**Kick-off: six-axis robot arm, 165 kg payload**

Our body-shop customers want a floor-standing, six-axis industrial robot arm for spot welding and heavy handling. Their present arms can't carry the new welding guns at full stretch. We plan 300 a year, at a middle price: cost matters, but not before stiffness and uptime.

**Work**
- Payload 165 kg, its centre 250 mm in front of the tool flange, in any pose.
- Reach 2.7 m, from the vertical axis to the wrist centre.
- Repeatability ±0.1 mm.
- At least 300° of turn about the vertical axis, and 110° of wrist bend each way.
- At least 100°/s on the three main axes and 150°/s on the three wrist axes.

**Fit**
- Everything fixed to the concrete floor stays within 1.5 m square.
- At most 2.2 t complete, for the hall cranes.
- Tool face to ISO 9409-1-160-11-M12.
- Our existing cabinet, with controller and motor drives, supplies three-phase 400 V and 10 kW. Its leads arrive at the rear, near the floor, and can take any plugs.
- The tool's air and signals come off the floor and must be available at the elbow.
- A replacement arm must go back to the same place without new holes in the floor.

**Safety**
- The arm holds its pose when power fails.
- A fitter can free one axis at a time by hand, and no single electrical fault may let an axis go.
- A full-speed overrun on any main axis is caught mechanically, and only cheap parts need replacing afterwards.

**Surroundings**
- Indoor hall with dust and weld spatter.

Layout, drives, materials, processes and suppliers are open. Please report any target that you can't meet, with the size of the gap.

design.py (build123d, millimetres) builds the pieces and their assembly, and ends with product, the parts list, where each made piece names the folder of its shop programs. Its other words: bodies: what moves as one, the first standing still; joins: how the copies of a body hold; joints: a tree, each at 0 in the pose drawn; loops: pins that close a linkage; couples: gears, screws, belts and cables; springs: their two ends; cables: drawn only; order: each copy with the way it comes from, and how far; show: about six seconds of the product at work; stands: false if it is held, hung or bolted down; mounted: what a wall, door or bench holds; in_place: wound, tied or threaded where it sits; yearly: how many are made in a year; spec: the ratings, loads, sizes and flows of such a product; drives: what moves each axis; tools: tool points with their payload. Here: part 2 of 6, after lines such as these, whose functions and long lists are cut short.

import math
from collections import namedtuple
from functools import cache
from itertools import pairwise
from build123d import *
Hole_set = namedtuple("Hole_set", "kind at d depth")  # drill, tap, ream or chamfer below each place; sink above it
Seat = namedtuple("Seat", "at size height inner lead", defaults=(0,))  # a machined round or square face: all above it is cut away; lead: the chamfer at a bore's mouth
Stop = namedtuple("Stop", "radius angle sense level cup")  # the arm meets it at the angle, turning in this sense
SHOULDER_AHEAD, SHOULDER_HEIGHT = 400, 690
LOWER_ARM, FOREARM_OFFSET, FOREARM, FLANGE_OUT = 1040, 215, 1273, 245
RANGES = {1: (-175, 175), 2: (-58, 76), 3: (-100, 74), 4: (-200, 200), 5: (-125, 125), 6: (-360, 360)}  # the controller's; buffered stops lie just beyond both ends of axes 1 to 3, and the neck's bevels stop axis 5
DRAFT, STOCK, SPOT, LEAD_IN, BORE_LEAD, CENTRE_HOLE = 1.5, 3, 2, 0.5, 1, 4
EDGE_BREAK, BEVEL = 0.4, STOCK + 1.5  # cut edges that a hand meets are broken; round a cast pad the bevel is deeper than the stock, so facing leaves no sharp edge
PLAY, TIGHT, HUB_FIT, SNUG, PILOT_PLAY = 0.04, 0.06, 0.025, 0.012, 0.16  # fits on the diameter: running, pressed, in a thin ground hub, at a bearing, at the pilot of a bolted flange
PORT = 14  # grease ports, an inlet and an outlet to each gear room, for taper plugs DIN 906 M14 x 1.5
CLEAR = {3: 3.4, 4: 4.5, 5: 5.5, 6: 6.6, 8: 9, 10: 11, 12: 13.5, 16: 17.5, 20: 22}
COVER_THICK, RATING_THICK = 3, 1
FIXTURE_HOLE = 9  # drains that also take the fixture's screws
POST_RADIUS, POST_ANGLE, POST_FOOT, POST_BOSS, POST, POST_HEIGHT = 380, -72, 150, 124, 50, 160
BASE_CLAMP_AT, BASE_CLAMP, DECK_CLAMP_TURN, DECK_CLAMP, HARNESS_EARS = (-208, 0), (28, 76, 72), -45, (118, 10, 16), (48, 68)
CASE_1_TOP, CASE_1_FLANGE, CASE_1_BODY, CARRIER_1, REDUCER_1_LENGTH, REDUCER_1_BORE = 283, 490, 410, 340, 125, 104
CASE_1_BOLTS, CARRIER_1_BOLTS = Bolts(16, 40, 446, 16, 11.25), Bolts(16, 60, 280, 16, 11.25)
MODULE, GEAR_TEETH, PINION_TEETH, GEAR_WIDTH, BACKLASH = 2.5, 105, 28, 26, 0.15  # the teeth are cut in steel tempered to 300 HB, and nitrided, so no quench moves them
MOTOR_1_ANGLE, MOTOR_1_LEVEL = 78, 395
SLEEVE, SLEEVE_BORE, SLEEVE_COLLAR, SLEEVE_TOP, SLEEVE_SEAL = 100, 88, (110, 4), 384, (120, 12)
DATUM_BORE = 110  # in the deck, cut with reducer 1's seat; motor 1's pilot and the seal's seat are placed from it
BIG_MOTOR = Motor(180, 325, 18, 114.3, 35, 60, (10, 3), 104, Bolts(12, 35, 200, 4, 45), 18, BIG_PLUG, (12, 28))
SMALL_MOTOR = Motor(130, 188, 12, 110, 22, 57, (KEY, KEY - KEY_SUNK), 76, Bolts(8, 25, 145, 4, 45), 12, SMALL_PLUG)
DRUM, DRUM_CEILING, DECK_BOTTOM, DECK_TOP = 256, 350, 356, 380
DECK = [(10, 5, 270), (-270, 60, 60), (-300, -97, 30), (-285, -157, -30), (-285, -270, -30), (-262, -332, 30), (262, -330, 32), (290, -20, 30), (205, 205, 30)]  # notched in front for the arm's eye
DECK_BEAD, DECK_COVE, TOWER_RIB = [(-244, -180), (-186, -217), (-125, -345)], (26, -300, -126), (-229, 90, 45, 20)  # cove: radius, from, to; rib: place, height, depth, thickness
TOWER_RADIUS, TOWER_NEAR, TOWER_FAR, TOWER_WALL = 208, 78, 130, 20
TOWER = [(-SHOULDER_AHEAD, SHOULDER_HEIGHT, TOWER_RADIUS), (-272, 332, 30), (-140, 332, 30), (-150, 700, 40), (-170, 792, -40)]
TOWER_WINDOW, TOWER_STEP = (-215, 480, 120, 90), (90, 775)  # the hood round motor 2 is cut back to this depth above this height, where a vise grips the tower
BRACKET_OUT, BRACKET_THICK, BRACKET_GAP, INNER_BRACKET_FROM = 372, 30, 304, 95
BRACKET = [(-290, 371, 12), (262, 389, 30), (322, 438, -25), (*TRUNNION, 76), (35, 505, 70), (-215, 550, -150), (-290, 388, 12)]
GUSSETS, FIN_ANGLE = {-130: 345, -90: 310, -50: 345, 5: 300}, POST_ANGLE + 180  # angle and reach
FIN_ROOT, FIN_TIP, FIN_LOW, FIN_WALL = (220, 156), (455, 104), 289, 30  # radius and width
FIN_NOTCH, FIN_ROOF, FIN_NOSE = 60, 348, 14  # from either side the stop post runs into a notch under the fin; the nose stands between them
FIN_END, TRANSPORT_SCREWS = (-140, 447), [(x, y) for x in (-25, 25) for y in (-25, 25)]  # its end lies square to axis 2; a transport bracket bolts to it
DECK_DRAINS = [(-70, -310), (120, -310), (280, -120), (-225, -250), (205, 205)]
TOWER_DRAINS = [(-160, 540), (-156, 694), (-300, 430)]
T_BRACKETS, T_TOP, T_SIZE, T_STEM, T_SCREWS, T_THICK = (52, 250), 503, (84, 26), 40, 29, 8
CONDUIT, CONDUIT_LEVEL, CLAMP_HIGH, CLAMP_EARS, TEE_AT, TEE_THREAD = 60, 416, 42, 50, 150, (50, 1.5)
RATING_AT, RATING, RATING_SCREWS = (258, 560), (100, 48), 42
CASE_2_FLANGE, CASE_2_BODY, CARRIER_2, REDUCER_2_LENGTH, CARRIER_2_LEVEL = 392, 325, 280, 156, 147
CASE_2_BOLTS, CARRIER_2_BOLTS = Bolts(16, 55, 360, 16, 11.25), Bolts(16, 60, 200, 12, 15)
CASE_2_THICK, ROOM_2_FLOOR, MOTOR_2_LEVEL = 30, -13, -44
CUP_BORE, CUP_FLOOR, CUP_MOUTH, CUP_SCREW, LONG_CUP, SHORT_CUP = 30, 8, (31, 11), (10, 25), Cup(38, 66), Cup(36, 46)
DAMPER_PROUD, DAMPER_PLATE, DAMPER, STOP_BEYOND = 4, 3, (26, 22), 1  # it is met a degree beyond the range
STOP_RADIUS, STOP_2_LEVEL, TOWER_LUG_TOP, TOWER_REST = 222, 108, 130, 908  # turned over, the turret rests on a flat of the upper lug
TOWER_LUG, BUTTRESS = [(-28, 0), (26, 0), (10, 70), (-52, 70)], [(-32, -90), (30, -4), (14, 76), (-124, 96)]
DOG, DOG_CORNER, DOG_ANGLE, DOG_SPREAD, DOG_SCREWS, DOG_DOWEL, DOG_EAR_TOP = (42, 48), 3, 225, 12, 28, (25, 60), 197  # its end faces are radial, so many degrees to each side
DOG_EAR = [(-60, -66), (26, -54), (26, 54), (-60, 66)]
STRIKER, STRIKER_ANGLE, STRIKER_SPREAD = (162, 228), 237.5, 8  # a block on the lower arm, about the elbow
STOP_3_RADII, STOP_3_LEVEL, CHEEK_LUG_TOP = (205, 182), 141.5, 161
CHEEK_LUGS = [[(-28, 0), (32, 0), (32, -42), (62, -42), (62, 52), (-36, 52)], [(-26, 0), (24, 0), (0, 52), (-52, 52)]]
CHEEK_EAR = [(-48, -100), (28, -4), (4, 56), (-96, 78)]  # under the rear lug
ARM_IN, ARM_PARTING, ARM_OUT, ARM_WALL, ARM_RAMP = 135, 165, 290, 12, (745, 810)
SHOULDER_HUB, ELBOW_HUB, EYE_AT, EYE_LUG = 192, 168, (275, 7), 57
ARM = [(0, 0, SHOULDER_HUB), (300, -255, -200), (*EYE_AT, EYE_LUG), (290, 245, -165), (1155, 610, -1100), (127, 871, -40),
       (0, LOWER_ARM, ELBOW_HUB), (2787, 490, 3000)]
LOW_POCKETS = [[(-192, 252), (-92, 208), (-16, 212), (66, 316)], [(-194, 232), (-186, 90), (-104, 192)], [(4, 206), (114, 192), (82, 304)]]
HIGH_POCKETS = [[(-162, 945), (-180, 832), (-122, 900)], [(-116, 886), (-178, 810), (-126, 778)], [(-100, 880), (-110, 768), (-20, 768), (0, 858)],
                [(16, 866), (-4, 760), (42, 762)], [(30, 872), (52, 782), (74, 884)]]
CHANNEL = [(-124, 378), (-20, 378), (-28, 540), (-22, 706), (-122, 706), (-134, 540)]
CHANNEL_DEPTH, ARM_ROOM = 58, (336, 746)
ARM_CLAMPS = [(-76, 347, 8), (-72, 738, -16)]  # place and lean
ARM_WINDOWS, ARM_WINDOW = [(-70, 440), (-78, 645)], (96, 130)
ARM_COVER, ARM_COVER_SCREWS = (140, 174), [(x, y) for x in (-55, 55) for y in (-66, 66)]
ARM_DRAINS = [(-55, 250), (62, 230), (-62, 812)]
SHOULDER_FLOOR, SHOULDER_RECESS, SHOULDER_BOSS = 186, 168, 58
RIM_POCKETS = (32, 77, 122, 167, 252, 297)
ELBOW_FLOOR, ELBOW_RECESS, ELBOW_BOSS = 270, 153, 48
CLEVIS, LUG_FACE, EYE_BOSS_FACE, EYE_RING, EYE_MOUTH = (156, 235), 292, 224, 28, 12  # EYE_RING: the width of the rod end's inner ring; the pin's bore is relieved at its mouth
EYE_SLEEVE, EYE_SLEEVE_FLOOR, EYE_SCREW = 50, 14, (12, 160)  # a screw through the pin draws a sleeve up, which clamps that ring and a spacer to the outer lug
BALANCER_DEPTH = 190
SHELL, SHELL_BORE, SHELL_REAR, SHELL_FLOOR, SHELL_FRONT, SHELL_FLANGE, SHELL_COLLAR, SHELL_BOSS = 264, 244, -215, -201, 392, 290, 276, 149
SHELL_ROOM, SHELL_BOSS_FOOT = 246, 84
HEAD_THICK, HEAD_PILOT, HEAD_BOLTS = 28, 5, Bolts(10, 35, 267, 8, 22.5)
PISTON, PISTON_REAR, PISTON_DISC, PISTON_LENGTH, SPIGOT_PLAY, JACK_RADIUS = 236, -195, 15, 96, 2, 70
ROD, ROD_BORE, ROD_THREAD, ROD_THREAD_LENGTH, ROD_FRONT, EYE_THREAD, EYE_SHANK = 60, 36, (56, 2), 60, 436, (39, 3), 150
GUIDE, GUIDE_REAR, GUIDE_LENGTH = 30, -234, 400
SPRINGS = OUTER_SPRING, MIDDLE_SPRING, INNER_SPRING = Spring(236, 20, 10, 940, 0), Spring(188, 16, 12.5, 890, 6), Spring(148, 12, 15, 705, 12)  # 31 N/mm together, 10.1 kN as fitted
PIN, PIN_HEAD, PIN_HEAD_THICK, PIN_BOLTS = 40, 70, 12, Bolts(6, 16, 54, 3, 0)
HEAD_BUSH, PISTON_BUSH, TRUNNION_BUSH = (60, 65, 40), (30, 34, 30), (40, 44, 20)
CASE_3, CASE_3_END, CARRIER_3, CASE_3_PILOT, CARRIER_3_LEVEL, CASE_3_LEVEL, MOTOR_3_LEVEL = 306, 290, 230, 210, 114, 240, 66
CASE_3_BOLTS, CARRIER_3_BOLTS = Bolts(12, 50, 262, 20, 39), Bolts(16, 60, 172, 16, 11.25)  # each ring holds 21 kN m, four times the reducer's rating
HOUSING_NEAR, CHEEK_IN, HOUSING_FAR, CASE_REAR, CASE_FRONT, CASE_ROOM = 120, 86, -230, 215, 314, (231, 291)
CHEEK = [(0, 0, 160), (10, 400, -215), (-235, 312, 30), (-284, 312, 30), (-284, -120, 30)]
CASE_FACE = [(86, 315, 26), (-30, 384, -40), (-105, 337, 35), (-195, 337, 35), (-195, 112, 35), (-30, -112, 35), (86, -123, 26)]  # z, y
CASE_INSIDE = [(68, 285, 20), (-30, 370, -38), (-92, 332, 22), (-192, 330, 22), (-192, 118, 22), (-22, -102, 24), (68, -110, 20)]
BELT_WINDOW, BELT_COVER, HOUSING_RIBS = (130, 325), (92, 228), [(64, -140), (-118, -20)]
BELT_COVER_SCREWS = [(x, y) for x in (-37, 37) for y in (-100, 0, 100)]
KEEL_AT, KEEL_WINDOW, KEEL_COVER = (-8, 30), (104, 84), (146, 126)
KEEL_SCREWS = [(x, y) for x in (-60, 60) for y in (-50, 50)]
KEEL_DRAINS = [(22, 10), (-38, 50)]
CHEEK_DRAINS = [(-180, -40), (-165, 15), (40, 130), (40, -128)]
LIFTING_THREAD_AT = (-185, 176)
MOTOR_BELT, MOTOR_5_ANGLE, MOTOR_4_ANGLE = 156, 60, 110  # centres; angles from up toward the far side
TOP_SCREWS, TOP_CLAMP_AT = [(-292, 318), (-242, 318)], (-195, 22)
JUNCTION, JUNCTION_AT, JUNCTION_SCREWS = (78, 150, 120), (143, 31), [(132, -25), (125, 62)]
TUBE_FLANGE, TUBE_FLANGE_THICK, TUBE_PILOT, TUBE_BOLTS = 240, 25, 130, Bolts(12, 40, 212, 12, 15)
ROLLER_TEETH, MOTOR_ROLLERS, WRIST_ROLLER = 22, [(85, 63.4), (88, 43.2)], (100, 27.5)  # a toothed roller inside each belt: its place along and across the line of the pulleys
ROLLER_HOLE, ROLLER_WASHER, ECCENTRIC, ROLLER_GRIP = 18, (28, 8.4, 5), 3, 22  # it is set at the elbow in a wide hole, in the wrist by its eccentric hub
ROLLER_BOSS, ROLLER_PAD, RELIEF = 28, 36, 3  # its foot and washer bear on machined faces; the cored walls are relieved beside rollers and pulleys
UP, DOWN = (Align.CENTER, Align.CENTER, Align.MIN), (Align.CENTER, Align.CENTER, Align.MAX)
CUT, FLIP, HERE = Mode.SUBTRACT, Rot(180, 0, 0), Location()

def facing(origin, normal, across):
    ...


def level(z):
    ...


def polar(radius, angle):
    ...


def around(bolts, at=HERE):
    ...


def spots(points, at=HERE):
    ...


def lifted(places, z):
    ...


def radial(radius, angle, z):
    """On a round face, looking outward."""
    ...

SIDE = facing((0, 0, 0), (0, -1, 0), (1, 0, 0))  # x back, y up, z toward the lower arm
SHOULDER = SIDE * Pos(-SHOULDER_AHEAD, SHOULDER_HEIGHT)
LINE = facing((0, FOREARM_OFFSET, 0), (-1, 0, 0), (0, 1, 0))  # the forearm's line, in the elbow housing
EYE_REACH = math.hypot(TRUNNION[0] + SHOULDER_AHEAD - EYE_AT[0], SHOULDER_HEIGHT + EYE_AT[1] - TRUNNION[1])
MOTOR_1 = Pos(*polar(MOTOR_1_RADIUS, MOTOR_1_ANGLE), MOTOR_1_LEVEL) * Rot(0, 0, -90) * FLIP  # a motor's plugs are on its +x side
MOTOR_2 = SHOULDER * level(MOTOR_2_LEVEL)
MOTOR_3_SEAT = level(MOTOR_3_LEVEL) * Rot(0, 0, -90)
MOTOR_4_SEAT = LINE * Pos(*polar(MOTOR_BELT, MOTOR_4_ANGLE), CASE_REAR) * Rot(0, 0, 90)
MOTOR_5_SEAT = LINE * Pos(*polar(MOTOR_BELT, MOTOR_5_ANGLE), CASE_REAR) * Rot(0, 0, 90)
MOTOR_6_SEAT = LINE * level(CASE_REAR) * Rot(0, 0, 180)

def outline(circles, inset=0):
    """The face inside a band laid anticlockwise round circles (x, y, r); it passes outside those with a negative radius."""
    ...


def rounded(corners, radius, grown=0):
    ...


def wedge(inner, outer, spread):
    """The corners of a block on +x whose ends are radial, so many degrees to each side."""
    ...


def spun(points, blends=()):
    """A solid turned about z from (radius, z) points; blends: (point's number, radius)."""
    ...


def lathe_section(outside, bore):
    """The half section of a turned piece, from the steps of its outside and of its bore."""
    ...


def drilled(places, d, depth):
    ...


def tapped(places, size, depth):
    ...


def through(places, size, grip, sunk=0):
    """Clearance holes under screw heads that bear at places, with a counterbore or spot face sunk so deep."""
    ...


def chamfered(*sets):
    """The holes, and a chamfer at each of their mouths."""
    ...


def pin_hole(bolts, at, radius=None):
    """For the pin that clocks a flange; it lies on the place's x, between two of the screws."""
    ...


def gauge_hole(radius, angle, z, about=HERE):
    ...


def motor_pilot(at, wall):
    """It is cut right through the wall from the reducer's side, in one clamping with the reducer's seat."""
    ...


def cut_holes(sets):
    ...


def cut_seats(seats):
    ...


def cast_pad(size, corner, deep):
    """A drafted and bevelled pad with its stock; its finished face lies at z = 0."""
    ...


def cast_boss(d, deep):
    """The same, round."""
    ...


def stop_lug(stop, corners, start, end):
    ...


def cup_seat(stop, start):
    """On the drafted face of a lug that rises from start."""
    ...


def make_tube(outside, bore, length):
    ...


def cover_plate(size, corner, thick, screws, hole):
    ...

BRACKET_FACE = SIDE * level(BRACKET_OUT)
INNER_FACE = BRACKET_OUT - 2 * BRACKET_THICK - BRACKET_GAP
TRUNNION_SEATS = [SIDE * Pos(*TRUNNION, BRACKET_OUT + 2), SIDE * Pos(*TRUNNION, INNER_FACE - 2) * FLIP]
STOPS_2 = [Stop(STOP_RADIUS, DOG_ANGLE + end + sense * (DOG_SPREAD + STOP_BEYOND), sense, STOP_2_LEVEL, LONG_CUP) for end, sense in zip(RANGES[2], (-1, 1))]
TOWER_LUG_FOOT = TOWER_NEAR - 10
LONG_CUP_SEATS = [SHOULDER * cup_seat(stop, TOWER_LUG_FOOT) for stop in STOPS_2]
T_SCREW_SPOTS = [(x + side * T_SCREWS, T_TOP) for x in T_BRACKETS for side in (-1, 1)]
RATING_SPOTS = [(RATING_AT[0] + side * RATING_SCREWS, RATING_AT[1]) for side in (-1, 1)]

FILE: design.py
BRACKET_SPOTS = [*((x, T_TOP) for x in T_BRACKETS), RATING_AT]  # the fixture's holes lie under the plates
TRANSPORT_SEAT = Pos(FIN_END[0], 0) * radial(FIN_END[1], 90, (FIN_LOW + DECK_TOP) / 2)
TURRET_PORTS = [Pos(*polar(150, 10), DECK_TOP), Pos(*polar(170, -100), DECK_TOP), MOTOR_2 * Pos(0, -118, 4) * FLIP]
TEE = BRACKET_FACE * Pos(TEE_AT, CONDUIT_LEVEL)
MOTOR_PAD = BIG_MOTOR.square + 6
DECK_CLAMP_SEAT, DECK_CLAMP_SPOTS = level(DECK_TOP), [(side * HARNESS_EARS[1], 0) for side in (-1, 1)]
TURRET_SEATS = [Seat(level(CASE_1_TOP) * FLIP, 2 * DRUM + 4, STOCK, CASE_1_BODY - 6), Seat(level(CASE_1_TOP + 14) * FLIP, CASE_1_BODY, 14, CASE_1_BODY - 6, BORE_LEAD),
                Seat(MOTOR_1 * FLIP, (MOTOR_PAD + 4, MOTOR_PAD + 4), STOCK, 0), Seat(MOTOR_1 * level(10) * FLIP, BIG_MOTOR.spigot, 10, BIG_MOTOR.spigot - 6, BORE_LEAD),
                Seat(level(DECK_TOP - SLEEVE_SEAL[1]), SLEEVE_SEAL[0], SLEEVE_SEAL[1], SLEEVE + 6, BORE_LEAD), Seat(level(DECK_TOP - 8) * FLIP, DATUM_BORE, DECK_TOP - 8 - DRUM_CEILING, SLEEVE + 6),
                Seat(SHOULDER * level(TOWER_NEAR), CASE_2_FLANGE + 14, STOCK, CASE_2_BODY - 6), Seat(SHOULDER * level(TOWER_NEAR - 14), CASE_2_BODY, 14, CASE_2_BODY - 6, BORE_LEAD),
                Seat(TEE * level(-BRACKET_THICK - 1), TEE_THREAD[0] + 1, BRACKET_THICK + 1, 0),
                Seat(MOTOR_2 * FLIP, (MOTOR_PAD + 4, MOTOR_PAD + 4), STOCK, 0), *motor_pilot(MOTOR_2, ROOM_2_FLOOR - MOTOR_2_LEVEL),
                *(Seat(at, PIN_HEAD + 16, STOCK, 0) for at in TRUNNION_SEATS), *(Seat(at * level(-BRACKET_THICK - 3), PIN, BRACKET_THICK + 3, 0, BORE_LEAD) for at in TRUNNION_SEATS)]
TURRET_HOLES = [tapped(around(CASE_1_BOLTS, level(CASE_1_TOP) * FLIP), 16, 28), tapped(around(BIG_MOTOR.bolts, MOTOR_1 * FLIP), 12, 22),
                tapped(around(CASE_2_BOLTS, SHOULDER * level(TOWER_NEAR)), 16, 30), tapped(around(BIG_MOTOR.bolts, MOTOR_2 * FLIP), 12, 21),
                tapped(LONG_CUP_SEATS, CUP_SCREW[0], 21), *(tapped(around(PIN_BOLTS, at), PIN_BOLTS.size, 13) for at in TRUNNION_SEATS),
                tapped(spots(T_SCREW_SPOTS, BRACKET_FACE), 8, 16), tapped(spots(RATING_SPOTS, BRACKET_FACE), 4, 10), tapped(spots(DECK_CLAMP_SPOTS, DECK_CLAMP_SEAT), 6, 12),
                *chamfered(tapped(spots(TRANSPORT_SCREWS, TRANSPORT_SEAT), 16, 29), tapped(TURRET_PORTS, PORT, DECK_TOP - DRUM_CEILING + 4)),
                pin_hole(CASE_1_BOLTS, level(CASE_1_TOP) * FLIP), pin_hole(CASE_2_BOLTS, SHOULDER * level(TOWER_NEAR)),
                gauge_hole(DRUM, 90, CASE_1_TOP + 11), gauge_hole(TOWER_RADIUS - 0.5, 200, TOWER_NEAR / 2, SHOULDER)]
DECK_FIXTURE = drilled(spots(DECK_DRAINS, level(DECK_TOP)), FIXTURE_HOLE, DECK_TOP - DECK_BOTTOM + 1)
TOWER_FIXTURE = drilled(spots(TOWER_DRAINS, SIDE * level(TOWER_NEAR - 2)), FIXTURE_HOLE, TOWER_WALL + 1)
BRACKET_FIXTURE = drilled(spots(BRACKET_SPOTS, BRACKET_FACE), FIXTURE_HOLE, BRACKET_THICK + 1)
TURRET_FIXTURE = [*chamfered(DECK_FIXTURE, TOWER_FIXTURE, drilled([SIDE * Pos(x, y, -TOWER_FAR) * FLIP for x, y in TOWER_DRAINS], FIXTURE_HOLE, TOWER_WALL + 1)), BRACKET_FIXTURE,
                  drilled(spots(BRACKET_SPOTS[1:], SIDE * level(INNER_FACE + BRACKET_THICK)), FIXTURE_HOLE, BRACKET_THICK + 1)]


def slab(shape, at, thick, edge):
    """A drafted slab with rounded edges on its outer face."""
    with BuildPart() as part:
        extrude(at * shape, amount=thick, dir=Plane(at).z_dir, taper=DRAFT)
        if edge:
            fillet(part.faces().sort_by(Axis(at.position, Plane(at).z_dir))[-1].edges(), edge)
    return part.part


def soft_plate(shape, thick, edge):
    """A plate with all its edges rounded."""
    with BuildPart() as plate:
        extrude(shape, amount=thick, dir=(0, 0, 1))
        fillet(plate.edges().filter_by(Plane.XY), edge)
    return plate.part


@cache
def bracket_plate():
    return soft_plate(outline(BRACKET), BRACKET_THICK, 7)


def fin_plan(start, end, inset=0):
    (root, wide), (tip, narrow) = FIN_ROOT, FIN_TIP
    half = lambda r: (wide + (narrow - wide) * (r - root) / (tip - root)) / 2 - inset
    return rounded([(start, -half(start)), (end, -half(end)), (end, half(end)), (start, half(start))], 8)


@cache
def stop_fin():
    """A box that is open below; x points away from axis 1."""
    first = math.degrees((FIN_NOSE + FIN_NOTCH) / 2 / POST_RADIUS)
    with BuildPart() as fin:
        extrude(level(FIN_LOW) * fin_plan(FIN_ROOT[0], FIN_TIP[0] + 50), amount=DECK_TOP - FIN_LOW)
        split(bisect_by=Plane(Rot(0, 0, -FIN_ANGLE) * TRANSPORT_SEAT), keep=Keep.BOTTOM)
        extrude(level(FIN_LOW) * fin_plan(DRUM - 10, POST_RADIUS - FIN_NOTCH / 2 - FIN_WALL, FIN_WALL), amount=DECK_BOTTOM - FIN_LOW, mode=CUT)
        with BuildSketch(Plane.XY.offset(FIN_LOW)):
            for start in (first, -first - 15):
                SlotArc(Edge.make_circle(POST_RADIUS, start_angle=start, end_angle=start + 15), FIN_NOTCH)
        extrude(amount=FIN_ROOF - FIN_LOW, mode=CUT)
    return fin.part


@cache
def deck_blends():
    """A cove and a rib tie the tower to the deck, and a bead runs across to the outer bracket."""
    (radius, start, end), (place, high, deep, thick), face = DECK_COVE, TOWER_RIB, 2 - TOWER_NEAR
    with BuildPart() as blends:
        with BuildSketch(Plane.XY.offset(DECK_TOP - 1)):
            SlotArc(Edge.make_three_point_arc(*DECK_BEAD), 14)
        extrude(amount=7)
        fillet(blends.faces().sort_by(Axis.Z)[-1].edges(), 4)
        with BuildSketch(Plane.YZ.offset(start)):
            with Locations((face - radius, DECK_TOP + radius)):
                Rectangle(radius + 2, radius + 2, align=(Align.MIN, Align.MAX))
                Circle(radius - 0.5, mode=CUT)
        extrude(amount=end - start)
        with BuildSketch(Plane.YZ.offset(place)):
            Polygon((face + 2, DECK_TOP - 2), (face + 2, DECK_TOP + high), (face - 6, DECK_TOP + high), (face - deep, DECK_TOP - 2), align=None)
        extrude(amount=thick / 2, both=True)
    return blends.part


@cache
def turret_body():
    with BuildPart() as turret:
        add(spun([(0, CASE_1_TOP - STOCK), (DRUM - BEVEL, CASE_1_TOP - STOCK), (DRUM, CASE_1_TOP - STOCK + BEVEL), (DRUM, CASE_1_TOP + 22), (DRUM - 14, CASE_1_TOP + 40),
                  (DRUM - 14, DECK_TOP - 2), (0, DECK_TOP - 2)], [(3, 8), (4, 8)]))
        with Locations(level(DECK_BOTTOM)):
            add(soft_plate(outline(DECK), DECK_TOP - DECK_BOTTOM, 8))
        for angle, reach in GUSSETS.items():
            with BuildSketch(Plane.XZ.rotated((0, 0, angle))):
                Polygon((DRUM - 30, CASE_1_TOP + 8), (DRUM - 4, CASE_1_TOP + 8), (reach, DECK_BOTTOM - 4), (reach, DECK_BOTTOM + 6), (DRUM - 30, DECK_BOTTOM + 6), align=None)
            extrude(amount=10, both=True)
        with Locations(Rot(0, 0, FIN_ANGLE)):
            add(stop_fin())
        add(slab(outline(TOWER), SIDE, TOWER_NEAR - 2, 12))  # shoulder tower
        add(mirror(slab(outline(TOWER), SIDE, TOWER_FAR, 16), Plane.XZ, mode=Mode.PRIVATE))
        with Locations(SHOULDER * level(TOWER_NEAR)):
            add(cast_boss(CASE_2_FLANGE + 10, 10))
        with Locations(SHOULDER):
            add([stop_lug(STOPS_2[0], BUTTRESS, 0, TOWER_NEAR - 4), *(stop_lug(stop, TOWER_LUG, TOWER_LUG_FOOT, TOWER_LUG_TOP) for stop in STOPS_2)])
        with Locations(Pos(-SHOULDER_AHEAD, 0, TOWER_REST) * Rot(DRAFT, 0, 0)):
            Box(2 * TOWER_RADIUS, 3 * TOWER_LUG_TOP, 40, align=UP, mode=CUT)
        with BuildSketch(Plane(SIDE * level(-TOWER_STEP[0]))):
            with Locations((-SHOULDER_AHEAD, TOWER_STEP[1])):
                Rectangle(3 * TOWER_RADIUS, TOWER_RADIUS, align=(Align.CENTER, Align.MIN))
        extrude(amount=-TOWER_FAR, taper=-2 * DRAFT, mode=CUT)
        add(deck_blends())
        with Locations(SIDE * level(BRACKET_OUT - BRACKET_THICK)):  # brackets of the balancer
            add(bracket_plate())
        with Locations(SIDE * level(INNER_FACE)):
            add(split(bracket_plate(), Plane.YZ.offset(INNER_BRACKET_FROM), mode=Mode.PRIVATE))
        with Locations(*TRUNNION_SEATS):
            add(cast_boss(PIN_HEAD + 12, 6))
        with Locations(MOTOR_1 * FLIP):
            add(cast_pad((MOTOR_PAD, MOTOR_PAD), 14, MOTOR_1_LEVEL - DECK_BOTTOM - 4))
    return turret.part


@cache
def turret_rooms():
    """Gear case of axis 1, pockets of reducer 2 and motor 2, and the hollow of the tower."""
    gear_case = spun([(0, CASE_1_TOP - 30), (CASE_1_BODY / 2 - STOCK, CASE_1_TOP - 30), (CASE_1_BODY / 2 - STOCK, CASE_1_TOP + 12), (CASE_1_BODY / 2 + 3, CASE_1_TOP + 12),
                      (CASE_1_BODY / 2 + 3, DRUM_CEILING), (SLEEVE / 2 + 3, DRUM_CEILING), (SLEEVE / 2 + 3, DECK_TOP + 30), (0, DECK_TOP + 30)], [(4, 5)])
    with BuildPart() as pinion_way:
        with Locations(MOTOR_1 * level(-30)):
            Cylinder(BIG_MOTOR.spigot / 2 - STOCK, 30 + MOTOR_1_LEVEL - DRUM_CEILING - 8, align=UP)
            Cylinder(MODULE * (PINION_TEETH + 2) / 2 + 3, 30 + MOTOR_1_LEVEL - DRUM_CEILING + 8, align=UP)
    with BuildPart() as shoulder:
        with Locations(SHOULDER):
            add(spun([(0, TOWER_NEAR + 30), (CASE_2_BODY / 2 - STOCK, TOWER_NEAR + 30), (CASE_2_BODY / 2 - STOCK, TOWER_NEAR - 12), (CASE_2_BODY / 2 + 3, TOWER_NEAR - 12),
                      (CASE_2_BODY / 2 + 3, TOWER_NEAR - 42), (CASE_2_BODY / 2 + 22, TOWER_NEAR - 52), (CASE_2_BODY / 2 + 22, ROOM_2_FLOOR), (BIG_MOTOR.spigot / 2 - STOCK, ROOM_2_FLOOR),
                      (BIG_MOTOR.spigot / 2 - STOCK, MOTOR_2_LEVEL + 4), (TOWER_RADIUS - 28, MOTOR_2_LEVEL + 4), (TOWER_RADIUS - 24, -TOWER_FAR - 30), (0, -TOWER_FAR - 30)], [(6, 8), (9, 8)]))
        with Locations(MOTOR_2 * FLIP):  # the motor's pad stays
            add(cast_pad((MOTOR_PAD, MOTOR_PAD), 14, 9), mode=CUT)
            Cylinder(BIG_MOTOR.spigot / 2 - STOCK, 20)
    with BuildPart() as tower:
        with BuildSketch(Plane(SIDE).offset(TOWER_NEAR - 2 - TOWER_WALL)):
            add(outline(TOWER, TOWER_WALL + 2))
            with Locations((-SHOULDER_AHEAD, SHOULDER_HEIGHT)):
                Circle(TOWER_RADIUS - 4, mode=CUT)
        extrude(amount=2 * TOWER_WALL + 2 - TOWER_NEAR - TOWER_FAR)
        Cylinder(DRUM - 10, DECK_TOP + 2, align=UP, mode=CUT)
        add(SHOULDER * stop_lug(STOPS_2[1], BUTTRESS, TOWER_NEAR - 2 * TOWER_WALL - 2, TOWER_NEAR), mode=CUT)  # the wall is twice as thick under the stop's lug
        with BuildSketch(Plane(SIDE).offset(-TOWER_FAR - 30)):
            with Locations(TOWER_WINDOW[:2]):
                SlotOverall(*TOWER_WINDOW[2:])
        extrude(amount=60)
    return [gear_case, pinion_way.part, shoulder.part, tower.part]


@cache
def make_turret():
    with BuildPart() as turret:
        add(turret_body())
        add(turret_rooms(), mode=CUT)
        cut_seats(TURRET_SEATS)
        cut_holes(TURRET_FIXTURE + TURRET_HOLES)
    return turret.part


def cup_steps(cup):
    ledge = cup.length - CUP_MOUTH[1]
    return [(cup.outside, 0, cup.length)], [(0, 0, CUP_FLOOR), (CUP_BORE, CUP_FLOOR, ledge), (CUP_MOUTH[0], ledge, cup.length)]


def crush_cup(cup):
    """Its damper takes a slow touch, and its rim the drive's peak. A hit at speed folds its soft wall; it is then replaced."""
    with BuildPart() as part:
        revolve(lathe_section(*cup_steps(cup)), Axis.Z)
        cut_holes(through([level(CUP_FLOOR)], CUP_SCREW[0], CUP_FLOOR))
    return part.part


@cache
def make_long_crush_cup():
    """It takes axis 2's 5.2 kJ in 30 mm, with 210 kN at most."""
    return crush_cup(LONG_CUP)


@cache
def make_short_crush_cup():
    """It takes axis 3's 2.1 kJ in 21 mm, with 125 kN at most."""
    return crush_cup(SHORT_CUP)


T_CLAMP = CONDUIT_LEVEL - T_TOP
T_HOLES = [tapped(spots([(0, T_CLAMP + side * CLAMP_EARS) for side in (-1, 1)], level(T_THICK)), 6, T_THICK + 3)]


@cache
def t_bracket_blank():
    with BuildSketch() as blank:
        Rectangle(*T_SIZE)
        Rectangle(T_STEM, CLAMP_EARS + 12 - T_CLAMP, align=(Align.CENTER, Align.MAX))
        fillet(blank.vertices(), 4)
        with Locations((-T_SCREWS, 0), (T_SCREWS, 0)):
            Circle(CLEAR[8] / 2, mode=CUT)
    return blank.sketch


@cache
def make_t_bracket():
    with BuildPart() as bracket:
        extrude(t_bracket_blank(), amount=T_THICK)
        cut_holes(T_HOLES)
    return bracket.part


@cache
def make_rating_plate():
    return cover_plate(RATING, 3, RATING_THICK, [(-RATING_SCREWS, 0), (RATING_SCREWS, 0)], CLEAR[4])


# ---------------------------------------------------------------- lower arm

AT_ELBOW = Pos(0, LOWER_ARM)
DOG_AT = Rot(0, 0, DOG_ANGLE) * Pos(STOP_RADIUS, 0)
DOG_SPOTS = [(0, -DOG_SCREWS), (0, DOG_SCREWS)]
DOG_CORNERS = [(x - STOP_RADIUS, y) for x, y in wedge(STOP_RADIUS - DOG[0] / 2, STOP_RADIUS + DOG[0] / 2, DOG_SPREAD)]
EYE_SEAT = Pos(*EYE_AT, LUG_FACE)
CLAMP_SPOTS = [(-CLAMP_EARS, 0), (CLAMP_EARS, 0)]
ARM_CLAMP_SEATS = [Pos(x, y, ARM_OUT) * Rot(0, 0, lean) for x, y, lean in ARM_CLAMPS]
ARM_COVER_SEATS = [Pos(x, y, ARM_IN) * FLIP for x, y in ARM_WINDOWS]
SHOULDER_SCREW_SEAT, ELBOW_SCREW_SEAT, DOG_SCREW_SEAT = level(SHOULDER_FLOOR - 3), AT_ELBOW * level(ELBOW_FLOOR - 2), DOG_AT * level(DOG_EAR_TOP - 4)
SHOULDER_BOSS_TOP, ELBOW_BOSS_TOP = ARM_OUT - 36, ARM_OUT - 4
ARM_PORTS = [level(SHOULDER_BOSS_TOP), AT_ELBOW * level(ELBOW_BOSS_TOP), AT_ELBOW * Pos(*polar(88, 262), ELBOW_FLOOR)]
CASE_3_FACE = Rot(0, 0, CASE_3_BOLTS.start - 180 / CASE_3_BOLTS.count) * level(CASE_3_LEVEL)  # its x runs under a rib
ARM_SEATS = [Seat(level(CARRIER_2_LEVEL) * FLIP, CARRIER_2, CARRIER_2_LEVEL - ARM_IN, 80, BORE_LEAD),
             Seat(AT_ELBOW * level(CASE_3_LEVEL) * FLIP, CASE_3_END + 2, STOCK, CASE_3_PILOT - 6), Seat(AT_ELBOW * level(CASE_3_LEVEL + 7) * FLIP, CASE_3_PILOT, 7, CASE_3_PILOT - 6, BORE_LEAD),
             Seat(EYE_SEAT, PIN_HEAD + 12, STOCK, 0), Seat(EYE_SEAT * level(-EYE_MOUTH), PIN + 1, EYE_MOUTH, PIN - 8, BORE_LEAD)]
EYE_BORES = [Seat(Pos(*EYE_AT, CLEVIS[0] + 2) * FLIP, EYE_SLEEVE, CLEVIS[0] + 2 - ARM_IN, PIN - 8, BORE_LEAD), Seat(Pos(*EYE_AT, EYE_BOSS_FACE) * FLIP, EYE_SLEEVE - 1, STOCK, PIN - 8),
             Seat(EYE_SEAT * level(1 - EYE_MOUTH) * FLIP, PIN, LUG_FACE + 1 - EYE_MOUTH - EYE_BOSS_FACE, PIN - 8)]  # both lugs are bored in one clamping
ARM_HOLES = [*through(around(CARRIER_2_BOLTS, SHOULDER_SCREW_SEAT), 16, SHOULDER_FLOOR - CARRIER_2_LEVEL, 3),
             *through(around(CASE_3_BOLTS, ELBOW_SCREW_SEAT), 12, ELBOW_FLOOR - CASE_3_LEVEL, 2),
             *through(spots(DOG_SPOTS, DOG_SCREW_SEAT), 16, DOG_EAR_TOP - 3 - ARM_IN, 4), tapped(around(PIN_BOLTS, EYE_SEAT), PIN_BOLTS.size, 13),
             *(tapped(spots(CLAMP_SPOTS, at), 6, 15) for at in ARM_CLAMP_SEATS), *(tapped(spots(ARM_COVER_SCREWS, at), 6, 12) for at in ARM_COVER_SEATS),
             Hole_set("ream", [DOG_AT * level(ARM_IN) * FLIP], DOG_DOWEL[0], DOG_DOWEL[1] / 2 + 3), *chamfered(tapped(ARM_PORTS, PORT, 30)),
             pin_hole(CARRIER_2_BOLTS, level(CARRIER_2_LEVEL) * FLIP), pin_hole(CASE_3_BOLTS, AT_ELBOW * CASE_3_FACE * FLIP),
             gauge_hole(SHOULDER_HUB + 2, 200, ARM_PARTING + 35), gauge_hole(ELBOW_HUB + 2, -35, ARM_PARTING + 35, AT_ELBOW)]
ARM_FIXTURE = [drilled([Pos(x, y, (ARM_IN if y < ARM_RAMP[0] else ARM_PARTING) + 14) for x, y in ARM_DRAINS], FIXTURE_HOLE, 40)]

@cache
def arm_body():
    with BuildPart() as arm:
        add(mirror(slab(outline(ARM, -3), level(-ARM_PARTING), ARM_PARTING - ARM_IN, 6), Plane.XY, mode=Mode.PRIVATE))
        with BuildSketch(Plane.YZ):  # it thins toward the elbow, where the housing swings past
            Polygon((ARM_RAMP[0], ARM_IN - 1), (LOWER_ARM + 200, ARM_IN - 1), (LOWER_ARM + 200, ARM_PARTING), (ARM_RAMP[1], ARM_PARTING), align=None)
        extrude(amount=300, both=True, mode=CUT)
        add(slab(outline(ARM, -3), level(ARM_PARTING), ARM_OUT - ARM_PARTING, 9))
        with BuildSketch(Plane.XY.offset(ARM_PARTING)):  # ear of the stop dog
            with Locations(DOG_AT):
                add(rounded(DOG_EAR, 12))
        ear = arm.pending_faces[0]
        extrude(amount=DOG_EAR_TOP - ARM_PARTING, taper=DRAFT)
        extrude(ear, amount=ARM_IN - ARM_PARTING, taper=DRAFT)
        with Locations(EYE_SEAT):
            add(cast_boss(PIN_HEAD + 10, 6))
        lug = AT_ELBOW * Rot(0, 0, STRIKER_ANGLE) * level(ARM_PARTING + 4) * rounded(wedge(*STRIKER, STRIKER_SPREAD), 4)  # it meets both stops of axis 3
        extrude(lug, amount=ARM_PARTING + 4 - HOUSING_NEAR - 6, dir=(0, 0, -1), taper=DRAFT)
    return arm.part


def hub_recess(radius, floor, boss, boss_top, ribs, rib_from):
    """The dished outside of a hub: a stepped wall round a boss, tied to it by ribs."""
    deep = ARM_OUT - floor
    with BuildPart() as recess:
        add(spun([(0, boss_top), (boss - 3, boss_top), (boss, floor + deep / 4), (boss + 16, floor + deep / 4 - 2), (boss + 18, floor), (radius - deep / 3, floor),
                  (radius - deep / 4, floor + deep / 2), (radius - deep / 12, floor + 0.6 * deep), (radius, ARM_OUT + 1), (radius, ARM_OUT + 30), (0, ARM_OUT + 30)],
                 [(1, 6), (4, 3), (5, 3)]))
        with BuildSketch(Plane.XY.offset(floor - 1)):
            with PolarLocations(radius / 2 + 15, ribs, rib_from):
                Rectangle(radius - 20, 14)
        extrude(amount=boss_top - floor - 6, taper=DRAFT, mode=CUT)
    return recess.part


@cache
def arm_rooms():
    with BuildPart() as pockets:
        add(hub_recess(SHOULDER_RECESS, SHOULDER_FLOOR, SHOULDER_BOSS, SHOULDER_BOSS_TOP, 3, 0))
        with Locations(AT_ELBOW):
            add(hub_recess(ELBOW_RECESS, ELBOW_FLOOR, ELBOW_BOSS, ELBOW_BOSS_TOP, 4, 30))
        for shapes, floor in ((LOW_POCKETS, ARM_IN + 14), (HIGH_POCKETS, ARM_PARTING + 14), ([CHANNEL], ARM_OUT - CHANNEL_DEPTH)):
            with BuildSketch(Plane.XY.offset(floor)):
                for corners in shapes:
                    add(rounded(corners, 4 if len(corners) < 5 else 14))
            extrude(amount=ARM_OUT + 30 - floor)
    with BuildPart() as hollow:  # the box section and its two windows
        with BuildSketch(Plane.XY.offset(ARM_IN + 18)):
            add(outline(ARM, ARM_WALL - 2))
            with Locations((0, sum(ARM_ROOM) / 2)):
                Rectangle(600, ARM_ROOM[1] - ARM_ROOM[0], mode=Mode.INTERSECT)
        extrude(amount=ARM_OUT - ARM_WALL - ARM_IN - 18)
        with BuildSketch(Plane.XY.offset(ARM_OUT - CHANNEL_DEPTH - 13)):
            add(rounded(CHANNEL, 14, 13))
        extrude(amount=CHANNEL_DEPTH + 13, mode=CUT)
        with BuildSketch(Plane.XY.offset(ARM_IN - 30)):
            with Locations(*ARM_WINDOWS):
                RectangleRounded(*ARM_WINDOW, 40)
        extrude(amount=50)
    with BuildPart() as inner:  # rooms for the reducers and the rod end
        add(spun([(0, ARM_IN - 30), (CARRIER_2 / 2 - STOCK, ARM_IN - 30), (CARRIER_2 / 2 - STOCK, CARRIER_2_LEVEL - STOCK), (42, CARRIER_2_LEVEL - STOCK),
                  (36, SHOULDER_BOSS_TOP - 24), (0, SHOULDER_BOSS_TOP - 24)], [(4, 10)]))
        with BuildSketch(Plane.XY.offset(ARM_IN - 30)):  # the hub's rim is hollowed from behind
            for start in RIM_POCKETS:
                SlotArc(Edge.make_circle(SHOULDER_HUB - 27, start_angle=start, end_angle=start + 28), 30)
        extrude(amount=112)
        with Locations(AT_ELBOW):
            add(spun([(0, ARM_IN), (CASE_3 / 2 + 7, ARM_IN), (CASE_3 / 2 + 5, CASE_3_LEVEL - STOCK), (CASE_3_PILOT / 2 - STOCK, CASE_3_LEVEL - STOCK),
                      (CASE_3_PILOT / 2 - STOCK, CASE_3_LEVEL + 12), (32, CASE_3_LEVEL + 12), (26, ELBOW_BOSS_TOP - 24), (0, ELBOW_BOSS_TOP - 24)], [(2, 3), (4, 3)]))
        with BuildSketch(Plane.XY.offset(CLEVIS[0])):
            with Locations((100, 0)):
                Circle(300)
            with Locations((-170, 0)):
                Rectangle(600, 600, mode=CUT)
            Circle(SHOULDER_HUB + 6, mode=CUT)
            with Locations(EYE_AT):
                Circle(135, mode=Mode.INTERSECT)
        extrude(amount=CLEVIS[1] - CLEVIS[0])
        with Locations(Pos(*EYE_AT, EYE_BOSS_FACE - STOCK)):
            Cone(EYE_SLEEVE / 2 - 3, EYE_SLEEVE / 2 + 10, 20, align=UP, mode=CUT)
        with Locations(Pos(*EYE_AT, ARM_IN - 30)):
            Cylinder(PIN / 2 - 4, ARM_OUT - ARM_IN + 60, align=UP)
    return [pockets.part, hollow.part, inner.part]


@cache
def make_lower_arm():
    with BuildPart() as arm:
        add(arm_body())
        add(arm_rooms(), mode=CUT)
        cut_seats(ARM_SEATS + EYE_BORES)
        cut_holes(ARM_FIXTURE + ARM_HOLES)
    return arm.part


@cache
def make_arm_cover():
    return cover_plate(ARM_COVER, 24, COVER_THICK, ARM_COVER_SCREWS, CLEAR[6])


DOG_HOLES = [tapped(spots(DOG_SPOTS, level(DOG[1])), 16, 36), Hole_set("ream", [level(DOG[1])], DOG_DOWEL[0], DOG_DOWEL[1] / 2 + 1)]


@cache
def make_stop_dog():
    """Its hardened dowel shears at 390 kN; a cup crushes with 210 at most."""
    with BuildPart() as dog:
        extrude(rounded(DOG_CORNERS, DOG_CORNER), amount=DOG[1])
        cut_holes(DOG_HOLES)
    return dog.part


# ---------------------------------------------------------------- balancer

TRUNNION_BOSSES = [facing((side * SHELL_BOSS, 0, 0), (side, 0, 0), (0, 0, 1)) for side in (1, -1)]
TRUNNION_DEPTH = TRUNNION_BUSH[2] + 2
SHELL_SEATS = [*(Seat(at, SHELL_BOSS_FOOT + 4, STOCK, 0) for at in TRUNNION_BOSSES),
               *(Seat(at * level(-TRUNNION_DEPTH), TRUNNION_BUSH[1], TRUNNION_DEPTH, 0, BORE_LEAD) for at in TRUNNION_BOSSES)]
SHELL_ENDS = [Seat(level(SHELL_FRONT), SHELL_FLANGE + 4, 12, 0), Seat(level(SHELL_FRONT - HEAD_PILOT - 2), SHELL_BORE, HEAD_PILOT + 2, 0, LEAD_IN),
              Seat(level(GUIDE_REAR) * FLIP, 80, 12, 0), Seat(level(SHELL_FLOOR + 1) * FLIP, GUIDE, SHELL_FLOOR - GUIDE_REAR + 1, 0, LEAD_IN)]
JACK_THREADS = spots([(0, -JACK_RADIUS), (0, JACK_RADIUS)], level(SHELL_REAR - 8.5) * FLIP)  # two screws push the piston off the floor, to free the eye pin
SHELL_HOLES = [tapped(around(HEAD_BOLTS, level(SHELL_FRONT)), 10, 20), tapped(JACK_THREADS, 12, SHELL_FLOOR - SHELL_REAR + 12),
               drilled([facing((-SHELL / 2 - 1, 0, SHELL_FLOOR + 80), (-1, 0, 0), (0, 0, 1))], 6, 16)]  # a vent


@cache
def shell_body():
    skin, collar, flange = SHELL / 2, SHELL_COLLAR / 2, SHELL_FLANGE / 2
    with BuildPart() as shell:
        add(spun([(0, GUIDE_REAR - STOCK), (30, GUIDE_REAR - STOCK), (36, SHELL_REAR - 12), (skin, SHELL_REAR), (skin, SHELL_FRONT - 75), (collar, SHELL_FRONT - 67),
                  (collar, SHELL_FRONT - 49), (flange, SHELL_FRONT - 43), (flange, SHELL_FRONT + STOCK), (0, SHELL_FRONT + STOCK)], [(2, 6), (3, 26), (4, 8), (5, 8), (7, 4)]))
        with Locations(*lifted(TRUNNION_BOSSES, -32)):
            Cone(SHELL_BOSS_FOOT / 2, SHELL_BOSS_FOOT / 2 - 4, 32 + STOCK, align=UP)
    return shell.part


@cache
def shell_rooms():
    guide, room, mouth = GUIDE / 2 - STOCK, SHELL_ROOM / 2, SHELL_BORE / 2 - 2
    return [spun([(0, GUIDE_REAR - 30), (guide, GUIDE_REAR - 30), (guide, SHELL_FLOOR), (room, SHELL_FLOOR), (room, SHELL_FRONT - 44), (mouth, SHELL_FRONT - 24), (mouth, SHELL_FRONT + 30),
                  (0, SHELL_FRONT + 30)], [(3, 4)])]


@cache
def make_balancer_shell():
    with BuildPart() as shell:
        add(shell_body())
        add(shell_rooms(), mode=CUT)
        cut_seats(SHELL_ENDS + SHELL_SEATS)
        cut_holes(SHELL_HOLES)
    return shell.part


SPRING_FROM, SPRING_TO, HEAD_FRONT = PISTON_REAR + PISTON_DISC, SHELL_FRONT - HEAD_PILOT, SHELL_FRONT + HEAD_THICK
HEAD_SCREW_SEAT, HEAD_REAR = HEAD_FRONT - 11, SPRING_TO - INNER_SPRING.step - 10
OUTER_SPIGOT, MIDDLE_SPIGOT, INNER_SPIGOT = (spring.outside - 2 * spring.wire - SPIGOT_PLAY for spring in SPRINGS)  # each spring is centred by its bore at both ends
HEAD_STEPS = ([(INNER_SPIGOT, HEAD_REAR, SPRING_TO - INNER_SPRING.step), (MIDDLE_SPIGOT, SPRING_TO - INNER_SPRING.step, SPRING_TO - MIDDLE_SPRING.step),
               (OUTER_SPIGOT, SPRING_TO - MIDDLE_SPRING.step, SPRING_TO), (SHELL_BORE - PILOT_PLAY, SPRING_TO, SHELL_FRONT), (SHELL_FLANGE, SHELL_FRONT, HEAD_SCREW_SEAT),
               (SHELL_BORE, HEAD_SCREW_SEAT, HEAD_FRONT)],
              [(ROD + 1, HEAD_REAR, HEAD_FRONT - HEAD_BUSH[2]), (HEAD_BUSH[1], HEAD_FRONT - HEAD_BUSH[2], HEAD_FRONT)])
HEAD_HOLES = through(around(HEAD_BOLTS, level(HEAD_SCREW_SEAT)), 10, HEAD_SCREW_SEAT - SHELL_FRONT)


@cache
def make_balancer_head():
    with BuildPart() as head:
        revolve(lathe_section(*HEAD_STEPS), Axis.Z)
        cut_holes(HEAD_HOLES)
    return head.part


PISTON_FRONT = PISTON_REAR + PISTON_LENGTH
ROD_REAR, BUSH_FRONT = PISTON_FRONT - ROD_THREAD_LENGTH, PISTON_REAR + PISTON_BUSH[2]
PISTON_STEPS = ([(PISTON, PISTON_REAR, SPRING_FROM), (OUTER_SPIGOT, SPRING_FROM, SPRING_FROM + MIDDLE_SPRING.step),
                 (MIDDLE_SPIGOT, SPRING_FROM + MIDDLE_SPRING.step, SPRING_FROM + INNER_SPRING.step), (INNER_SPIGOT, SPRING_FROM + INNER_SPRING.step, PISTON_FRONT)],
                [(PISTON_BUSH[1], PISTON_REAR, BUSH_FRONT), (GUIDE + 1, BUSH_FRONT, ROD_REAR - 3), (ROD_THREAD[0] + 1, ROD_REAR - 3, ROD_REAR + 1),
                 (ROD_THREAD[0], ROD_REAR + 1, PISTON_FRONT)])
PISTON_LOCK = facing((INNER_SPIGOT / 2, 0, PISTON_FRONT - 20), (1, 0, 0), (0, 0, 1))  # a set screw locks each thread of the rod
ROD_LOCK = facing((ROD / 2, 0, ROD_FRONT - 8), (1, 0, 0), (0, 0, 1))
PISTON_WALL, ROD_WALL = (INNER_SPIGOT - ROD_THREAD[0]) / 2, (ROD - EYE_THREAD[0]) / 2
PISTON_HOLES, ROD_HOLES = [tapped([PISTON_LOCK], 8, PISTON_WALL + 4)], [tapped([ROD_LOCK], 8, ROD_WALL + 5)]


@cache
def make_piston():
    with BuildPart() as piston:
        revolve(lathe_section(*PISTON_STEPS), Axis.Z)
        cut_holes(PISTON_HOLES)
    return piston.part


EYE_REAR = EYE_REACH - EYE_SHANK
ROD_STEPS = ([(ROD_THREAD[0], ROD_REAR, PISTON_FRONT - 4), (ROD_THREAD[0] - 3, PISTON_FRONT - 4, PISTON_FRONT), (ROD - PLAY, PISTON_FRONT, ROD_FRONT)],
             [(ROD_BORE, ROD_REAR, ROD_FRONT - 94), (EYE_THREAD[0], ROD_FRONT - 94, ROD_FRONT)])


@cache
def make_piston_rod():
    with BuildPart() as rod:
        revolve(lathe_section(*ROD_STEPS), Axis.Z)
        cut_holes(ROD_HOLES)
    return rod.part


GUIDE_STEPS = [(GUIDE + TIGHT, GUIDE_REAR, SHELL_FLOOR), (GUIDE - PLAY, SHELL_FLOOR, GUIDE_REAR + GUIDE_LENGTH)], []


@cache
def make_guide_rod():
    with BuildPart() as guide:
        revolve(lathe_section(*GUIDE_STEPS), Axis.Z)
    return guide.part


def fitted_length(spring):
    return SPRING_TO - SPRING_FROM - 2 * spring.step


def coil(spring):
    """Hot-coiled, ends closed and ground; shot-peened, set solid once and greased. Over the whole stroke its shear, corrected for curvature,
    swings by 330 MPa and reaches 780 at most, and it stays 50 from solid."""
    return make_tube(spring.outside, spring.outside - 2 * spring.wire, fitted_length(spring))


@cache
def make_outer_spring():
    return coil(OUTER_SPRING)


@cache
def make_middle_spring():
    """Wound left-handed, so that it can't catch in its neighbours."""
    return coil(MIDDLE_SPRING)


@cache
def make_inner_spring():
    return coil(INNER_SPRING)


PIN_SCREW_SEAT = level(PIN_HEAD_THICK - PIN_BOLTS.size)
PIN_SINKS, PIN_SCREW_HOLES = through(around(PIN_BOLTS, PIN_SCREW_SEAT), PIN_BOLTS.size, PIN_HEAD_THICK - PIN_BOLTS.size, PIN_BOLTS.size)
PIN_HOLES = [PIN_SCREW_HOLES, *chamfered(PIN_SINKS)]
TRUNNION_PIN_STEPS = [(PIN - PLAY, BALANCER_DEPTH + SHELL_BOSS - TRUNNION_DEPTH + 0.3 - BRACKET_OUT - 2, 0), (PIN_HEAD, 0, PIN_HEAD_THICK)], []
EYE_SLEEVE_FROM, EYE_RING_FROM = ARM_IN + 1, BALANCER_DEPTH - EYE_RING / 2
EYE_FLOOR, EYE_SCREW_SEAT = EYE_SLEEVE_FROM + EYE_SLEEVE_FLOOR, EYE_SLEEVE_FROM + EYE_SCREW[1] - LUG_FACE
EYE_PIN_TIP, EYE_SPACER = EYE_FLOOR + 2 - LUG_FACE, (EYE_SLEEVE - 2, PIN + 0.2, EYE_BOSS_FACE - EYE_RING_FROM - EYE_RING)
EYE_PIN_STEPS = [(PIN - PLAY, EYE_PIN_TIP, 0), (PIN_HEAD, 0, PIN_HEAD_THICK)], []
EYE_PIN_SINK, EYE_PIN_HOLE = through([level(EYE_SCREW_SEAT)], EYE_SCREW[0], EYE_SCREW_SEAT - EYE_PIN_TIP, PIN_HEAD_THICK - EYE_SCREW_SEAT)
EYE_SLEEVE_STEPS = [(EYE_SLEEVE - PLAY, EYE_SLEEVE_FROM, EYE_RING_FROM)], [(0, EYE_SLEEVE_FROM, EYE_FLOOR), (PIN, EYE_FLOOR, EYE_RING_FROM)]
EYE_SLEEVE_HOLES = [tapped([level(EYE_SLEEVE_FROM) * FLIP], EYE_SCREW[0], EYE_SLEEVE_FLOOR + 4)]


def headed_pin(steps, bore=()):
    with BuildPart() as pin:
        revolve(lathe_section(*steps), Axis.Z)
        cut_holes([*PIN_HOLES, *bore])
    return pin.part


@cache
def make_trunnion_pin():
    return headed_pin(TRUNNION_PIN_STEPS)


@cache
def make_eye_pin():
    return headed_pin(EYE_PIN_STEPS, [EYE_PIN_HOLE, *chamfered(EYE_PIN_SINK)])


@cache
def make_eye_sleeve():
    """It carries the pin's end and slides in the inner lug, so the clamping bends no lug."""
    with BuildPart() as sleeve:
        revolve(lathe_section(*EYE_SLEEVE_STEPS), Axis.Z)
        cut_holes(EYE_SLEEVE_HOLES)
    return sleeve.part


# ---------------------------------------------------------------- elbow housing

FRONT = facing((0, 0, 0), (-1, 0, 0), (0, 0, 1))  # x toward the lower arm, y up, z forward
TUBE_FROM = CASE_FRONT + 2
TUBE_SEAT, KEEL_SEAT = LINE * level(TUBE_FROM), FRONT * Pos(*KEEL_AT, TUBE_FROM)
BELT_SEAT = Pos(-sum(CASE_ROOM) / 2, sum(BELT_WINDOW) / 2, HOUSING_FAR - 2) * FLIP
WRIST_MOTOR_SEATS = [MOTOR_4_SEAT, MOTOR_5_SEAT, MOTOR_6_SEAT]
SMALL_PAD, MOTOR_3_PAD = SMALL_MOTOR.square + 2, BIG_MOTOR.square + 22
LIFTING_THREAD = Pos(*LIFTING_THREAD_AT, CHEEK_LUG_TOP)
BELT_LINES = [LINE * Rot(0, 0, MOTOR_4_ANGLE), LINE * Rot(0, 0, MOTOR_5_ANGLE)]
ROLLER_FEET = [line * Pos(x, side * y, CASE_ROOM[0]) for line, (x, y), side in zip(BELT_LINES, MOTOR_ROLLERS, (1, -1))]
ROLLER_WASHERS, ROLLER_WALL = [at * level(CASE_REAR - CASE_ROOM[0]) * FLIP for at in ROLLER_FEET], CASE_ROOM[0] + STOCK - CASE_REAR
ROLLER_SPOTS = [Seat(at * level(2 * SPOT) * FLIP, ROLLER_BOSS + 1, 2 * SPOT, ROLLER_HOLE) for at in ROLLER_FEET]  # back-faced through the hole, in one clamping with the motors' seats
STOPS_3 = [Stop(radius, STRIKER_ANGLE - end + sense * (STRIKER_SPREAD + STOP_BEYOND), sense, STOP_3_LEVEL, SHORT_CUP) for radius, end, sense in zip(STOP_3_RADII, RANGES[3][::-1], (-1, 1))]
CHEEK_LUG_FOOT = HOUSING_NEAR - 8
SHORT_CUP_SEATS = [cup_seat(stop, CHEEK_LUG_FOOT) for stop in STOPS_3]
CARRIER_3_SUNK, CARRIER_3_PIN = 17, CARRIER_3 / 2 - 10
CARRIER_3_SCREW_SEAT = level(MOTOR_3_LEVEL + CARRIER_3_SUNK) * FLIP
JUNCTION_SEATS = [Pos(x, y, CHEEK_IN) * FLIP for x, y in JUNCTION_SCREWS]
HOUSING_SEATS = [Seat(level(CARRIER_3_LEVEL), CARRIER_3, HOUSING_NEAR - CARRIER_3_LEVEL, BIG_MOTOR.spigot - 6, BORE_LEAD),
                 Seat(MOTOR_3_SEAT * FLIP, (MOTOR_3_PAD + 4, MOTOR_3_PAD + 4), STOCK, 0), *motor_pilot(MOTOR_3_SEAT, CARRIER_3_LEVEL - MOTOR_3_LEVEL),
                 Seat(BELT_SEAT, (BELT_COVER[0] + 4, BELT_COVER[1] + 4), STOCK, 0),
                 *(Seat(at, ROLLER_PAD + 4, STOCK, 0) for at in ROLLER_WASHERS), *(Seat(at * level(-ROLLER_WALL), ROLLER_HOLE, ROLLER_WALL, 0) for at in ROLLER_WASHERS),
                 Seat(TUBE_SEAT, TUBE_FLANGE + 2, STOCK, TUBE_PILOT - 6), Seat(LINE * level(CASE_ROOM[1] - 1), TUBE_PILOT, TUBE_FROM - CASE_ROOM[1] + 1, TUBE_PILOT - 6, BORE_LEAD),
                 Seat(KEEL_SEAT, (KEEL_COVER[0] + 4, KEEL_COVER[1] + 4), STOCK, 0),
                 *(Seat(at * FLIP, (SMALL_PAD + 4, SMALL_PAD + 4), STOCK, 0) for at in WRIST_MOTOR_SEATS),
                 *(Seat(at * level(8) * FLIP, SMALL_MOTOR.spigot, 8, SMALL_MOTOR.spigot - 6, BORE_LEAD) for at in WRIST_MOTOR_SEATS)]
HOUSING_HOLES = [*through(around(CARRIER_3_BOLTS, CARRIER_3_SCREW_SEAT), 16, CARRIER_3_LEVEL - MOTOR_3_LEVEL - CARRIER_3_SUNK, CARRIER_3_SUNK),
                 tapped(around(BIG_MOTOR.bolts, MOTOR_3_SEAT * FLIP), 12, 21), tapped(spots(BELT_COVER_SCREWS, BELT_SEAT), 6, 12),
                 tapped(around(TUBE_BOLTS, TUBE_SEAT), 12, 18), tapped(spots(KEEL_SCREWS, KEEL_SEAT), 6, 12),
                 *(tapped(around(SMALL_MOTOR.bolts, at * FLIP), 8, 20) for at in WRIST_MOTOR_SEATS),
                 *chamfered(tapped([LIFTING_THREAD], 12, 21)), tapped(spots(TOP_SCREWS, level(HOUSING_NEAR)), 8, 16), tapped(JUNCTION_SEATS, 6, 16),
                 tapped(SHORT_CUP_SEATS, CUP_SCREW[0], 21), pin_hole(CARRIER_3_BOLTS, level(CARRIER_3_LEVEL), CARRIER_3_PIN), pin_hole(TUBE_BOLTS, TUBE_SEAT),
                 gauge_hole(CHEEK[0][2] + 1, -35, CHEEK_IN + 14)]
HOUSING_FIXTURE = [drilled(spots(KEEL_DRAINS, FRONT * level(CASE_ROOM[0])), FIXTURE_HOLE, CASE_ROOM[0] - CASE_REAR),
                   *chamfered(drilled(spots(CHEEK_DRAINS, level(HOUSING_NEAR)), FIXTURE_HOLE, HOUSING_NEAR - CHEEK_IN))]


def edged(shape, thick, edge):
    """A plate with rounded edges on its upper face."""
    with BuildPart() as plate:
        extrude(shape, amount=thick, dir=(0, 0, 1))
        fillet(plate.faces().sort_by(Axis.Z)[-1].edges(), edge)
    return plate.part


@cache
def housing_body():
    with BuildPart() as housing:
        with Locations(level(CHEEK_IN)):
            add(slab(outline(CHEEK, -1), HERE, HOUSING_NEAR - CHEEK_IN, 7))
        with Locations(FRONT * level(CASE_REAR + 1)):  # the case of the belts
            add(edged(outline(CASE_FACE), CASE_FRONT - CASE_REAR - 1, 8))
        for y, reach in HOUSING_RIBS:
            with BuildSketch(Plane.XZ.offset(-y)):
                Polygon((-CASE_REAR - 4, CHEEK_IN + 4), (-CASE_REAR - 4, reach), (-CASE_REAR + 12, reach), (-106, CHEEK_IN - 12), (-106, CHEEK_IN + 4), align=None)
            extrude(amount=8, both=True)
        pads = [(MOTOR_3_SEAT * FLIP, (MOTOR_3_PAD, MOTOR_3_PAD), CHEEK_IN - MOTOR_3_LEVEL + 2), (BELT_SEAT, BELT_COVER, 10), (KEEL_SEAT, KEEL_COVER, 10),
                *((at * FLIP, (SMALL_PAD, SMALL_PAD), 6) for at in WRIST_MOTOR_SEATS)]
        for at, size, deep in pads:
            with Locations(at):
                add(cast_pad(size, 10, deep))
        with Locations(TUBE_SEAT * level(STOCK)):
            Cylinder(TUBE_FLANGE / 2 - 1, 16, align=DOWN)
        with Locations(*ROLLER_WASHERS):
            add(cast_boss(ROLLER_PAD, STOCK))
        add(stop_lug(STOPS_3[1], CHEEK_EAR, CHEEK_IN, HOUSING_NEAR))
        add([stop_lug(stop, corners, CHEEK_LUG_FOOT, CHEEK_LUG_TOP) for stop, corners in zip(STOPS_3, CHEEK_LUGS)])
    return housing.part


@cache
def housing_rooms():
    """The case of the belts with its windows, and the way from motor 3 to its reducer."""
    with BuildPart() as case:
        extrude(FRONT * level(CASE_ROOM[0]) * outline(CASE_INSIDE), amount=CASE_ROOM[1] - CASE_ROOM[0], dir=(-1, 0, 0))
        with Locations(*lifted(ROLLER_FEET, -RELIEF)):
            Cylinder(38, CASE_ROOM[1] - CASE_ROOM[0] + 2 * RELIEF, align=UP)
            Cylinder(ROLLER_BOSS / 2, RELIEF + SPOT, align=UP, mode=CUT)
        with Locations(*lifted(WRIST_MOTOR_SEATS[:2], CASE_ROOM[1] + RELIEF - CASE_REAR)):
            Cylinder(50, 2 * RELIEF, align=DOWN)
        with Locations(*lifted(WRIST_MOTOR_SEATS, -30)):
            Cylinder(SMALL_MOTOR.spigot / 2 - 2, 50, align=UP)
        with Locations(TUBE_SEAT * level(30)):
            Cylinder(TUBE_PILOT / 2 - STOCK, 60, align=DOWN)
        for at, size in ((KEEL_SEAT, KEEL_WINDOW), (BELT_SEAT, (CASE_ROOM[1] - CASE_ROOM[0] - 6, BELT_WINDOW[1] - BELT_WINDOW[0]))):
            with BuildSketch(Plane(at).offset(30)):
                RectangleRounded(*size, 14)
            extrude(amount=-62)
    way = BIG_MOTOR.spigot / 2 - STOCK
    return [case.part, spun([(0, MOTOR_3_LEVEL - 30), (way, MOTOR_3_LEVEL - 30), (way, CARRIER_3_LEVEL + STOCK), (CARRIER_3 / 2 - STOCK, CARRIER_3_LEVEL + STOCK),
                             (CARRIER_3 / 2 - STOCK, HOUSING_NEAR + 30), (0, HOUSING_NEAR + 30)])]


@cache
def make_elbow_housing():
    with BuildPart() as housing:
        add(housing_body())
        add(housing_rooms(), mode=CUT)
        cut_seats(HOUSING_SEATS + ROLLER_SPOTS)
        cut_holes(HOUSING_FIXTURE + HOUSING_HOLES)
    return housing.part
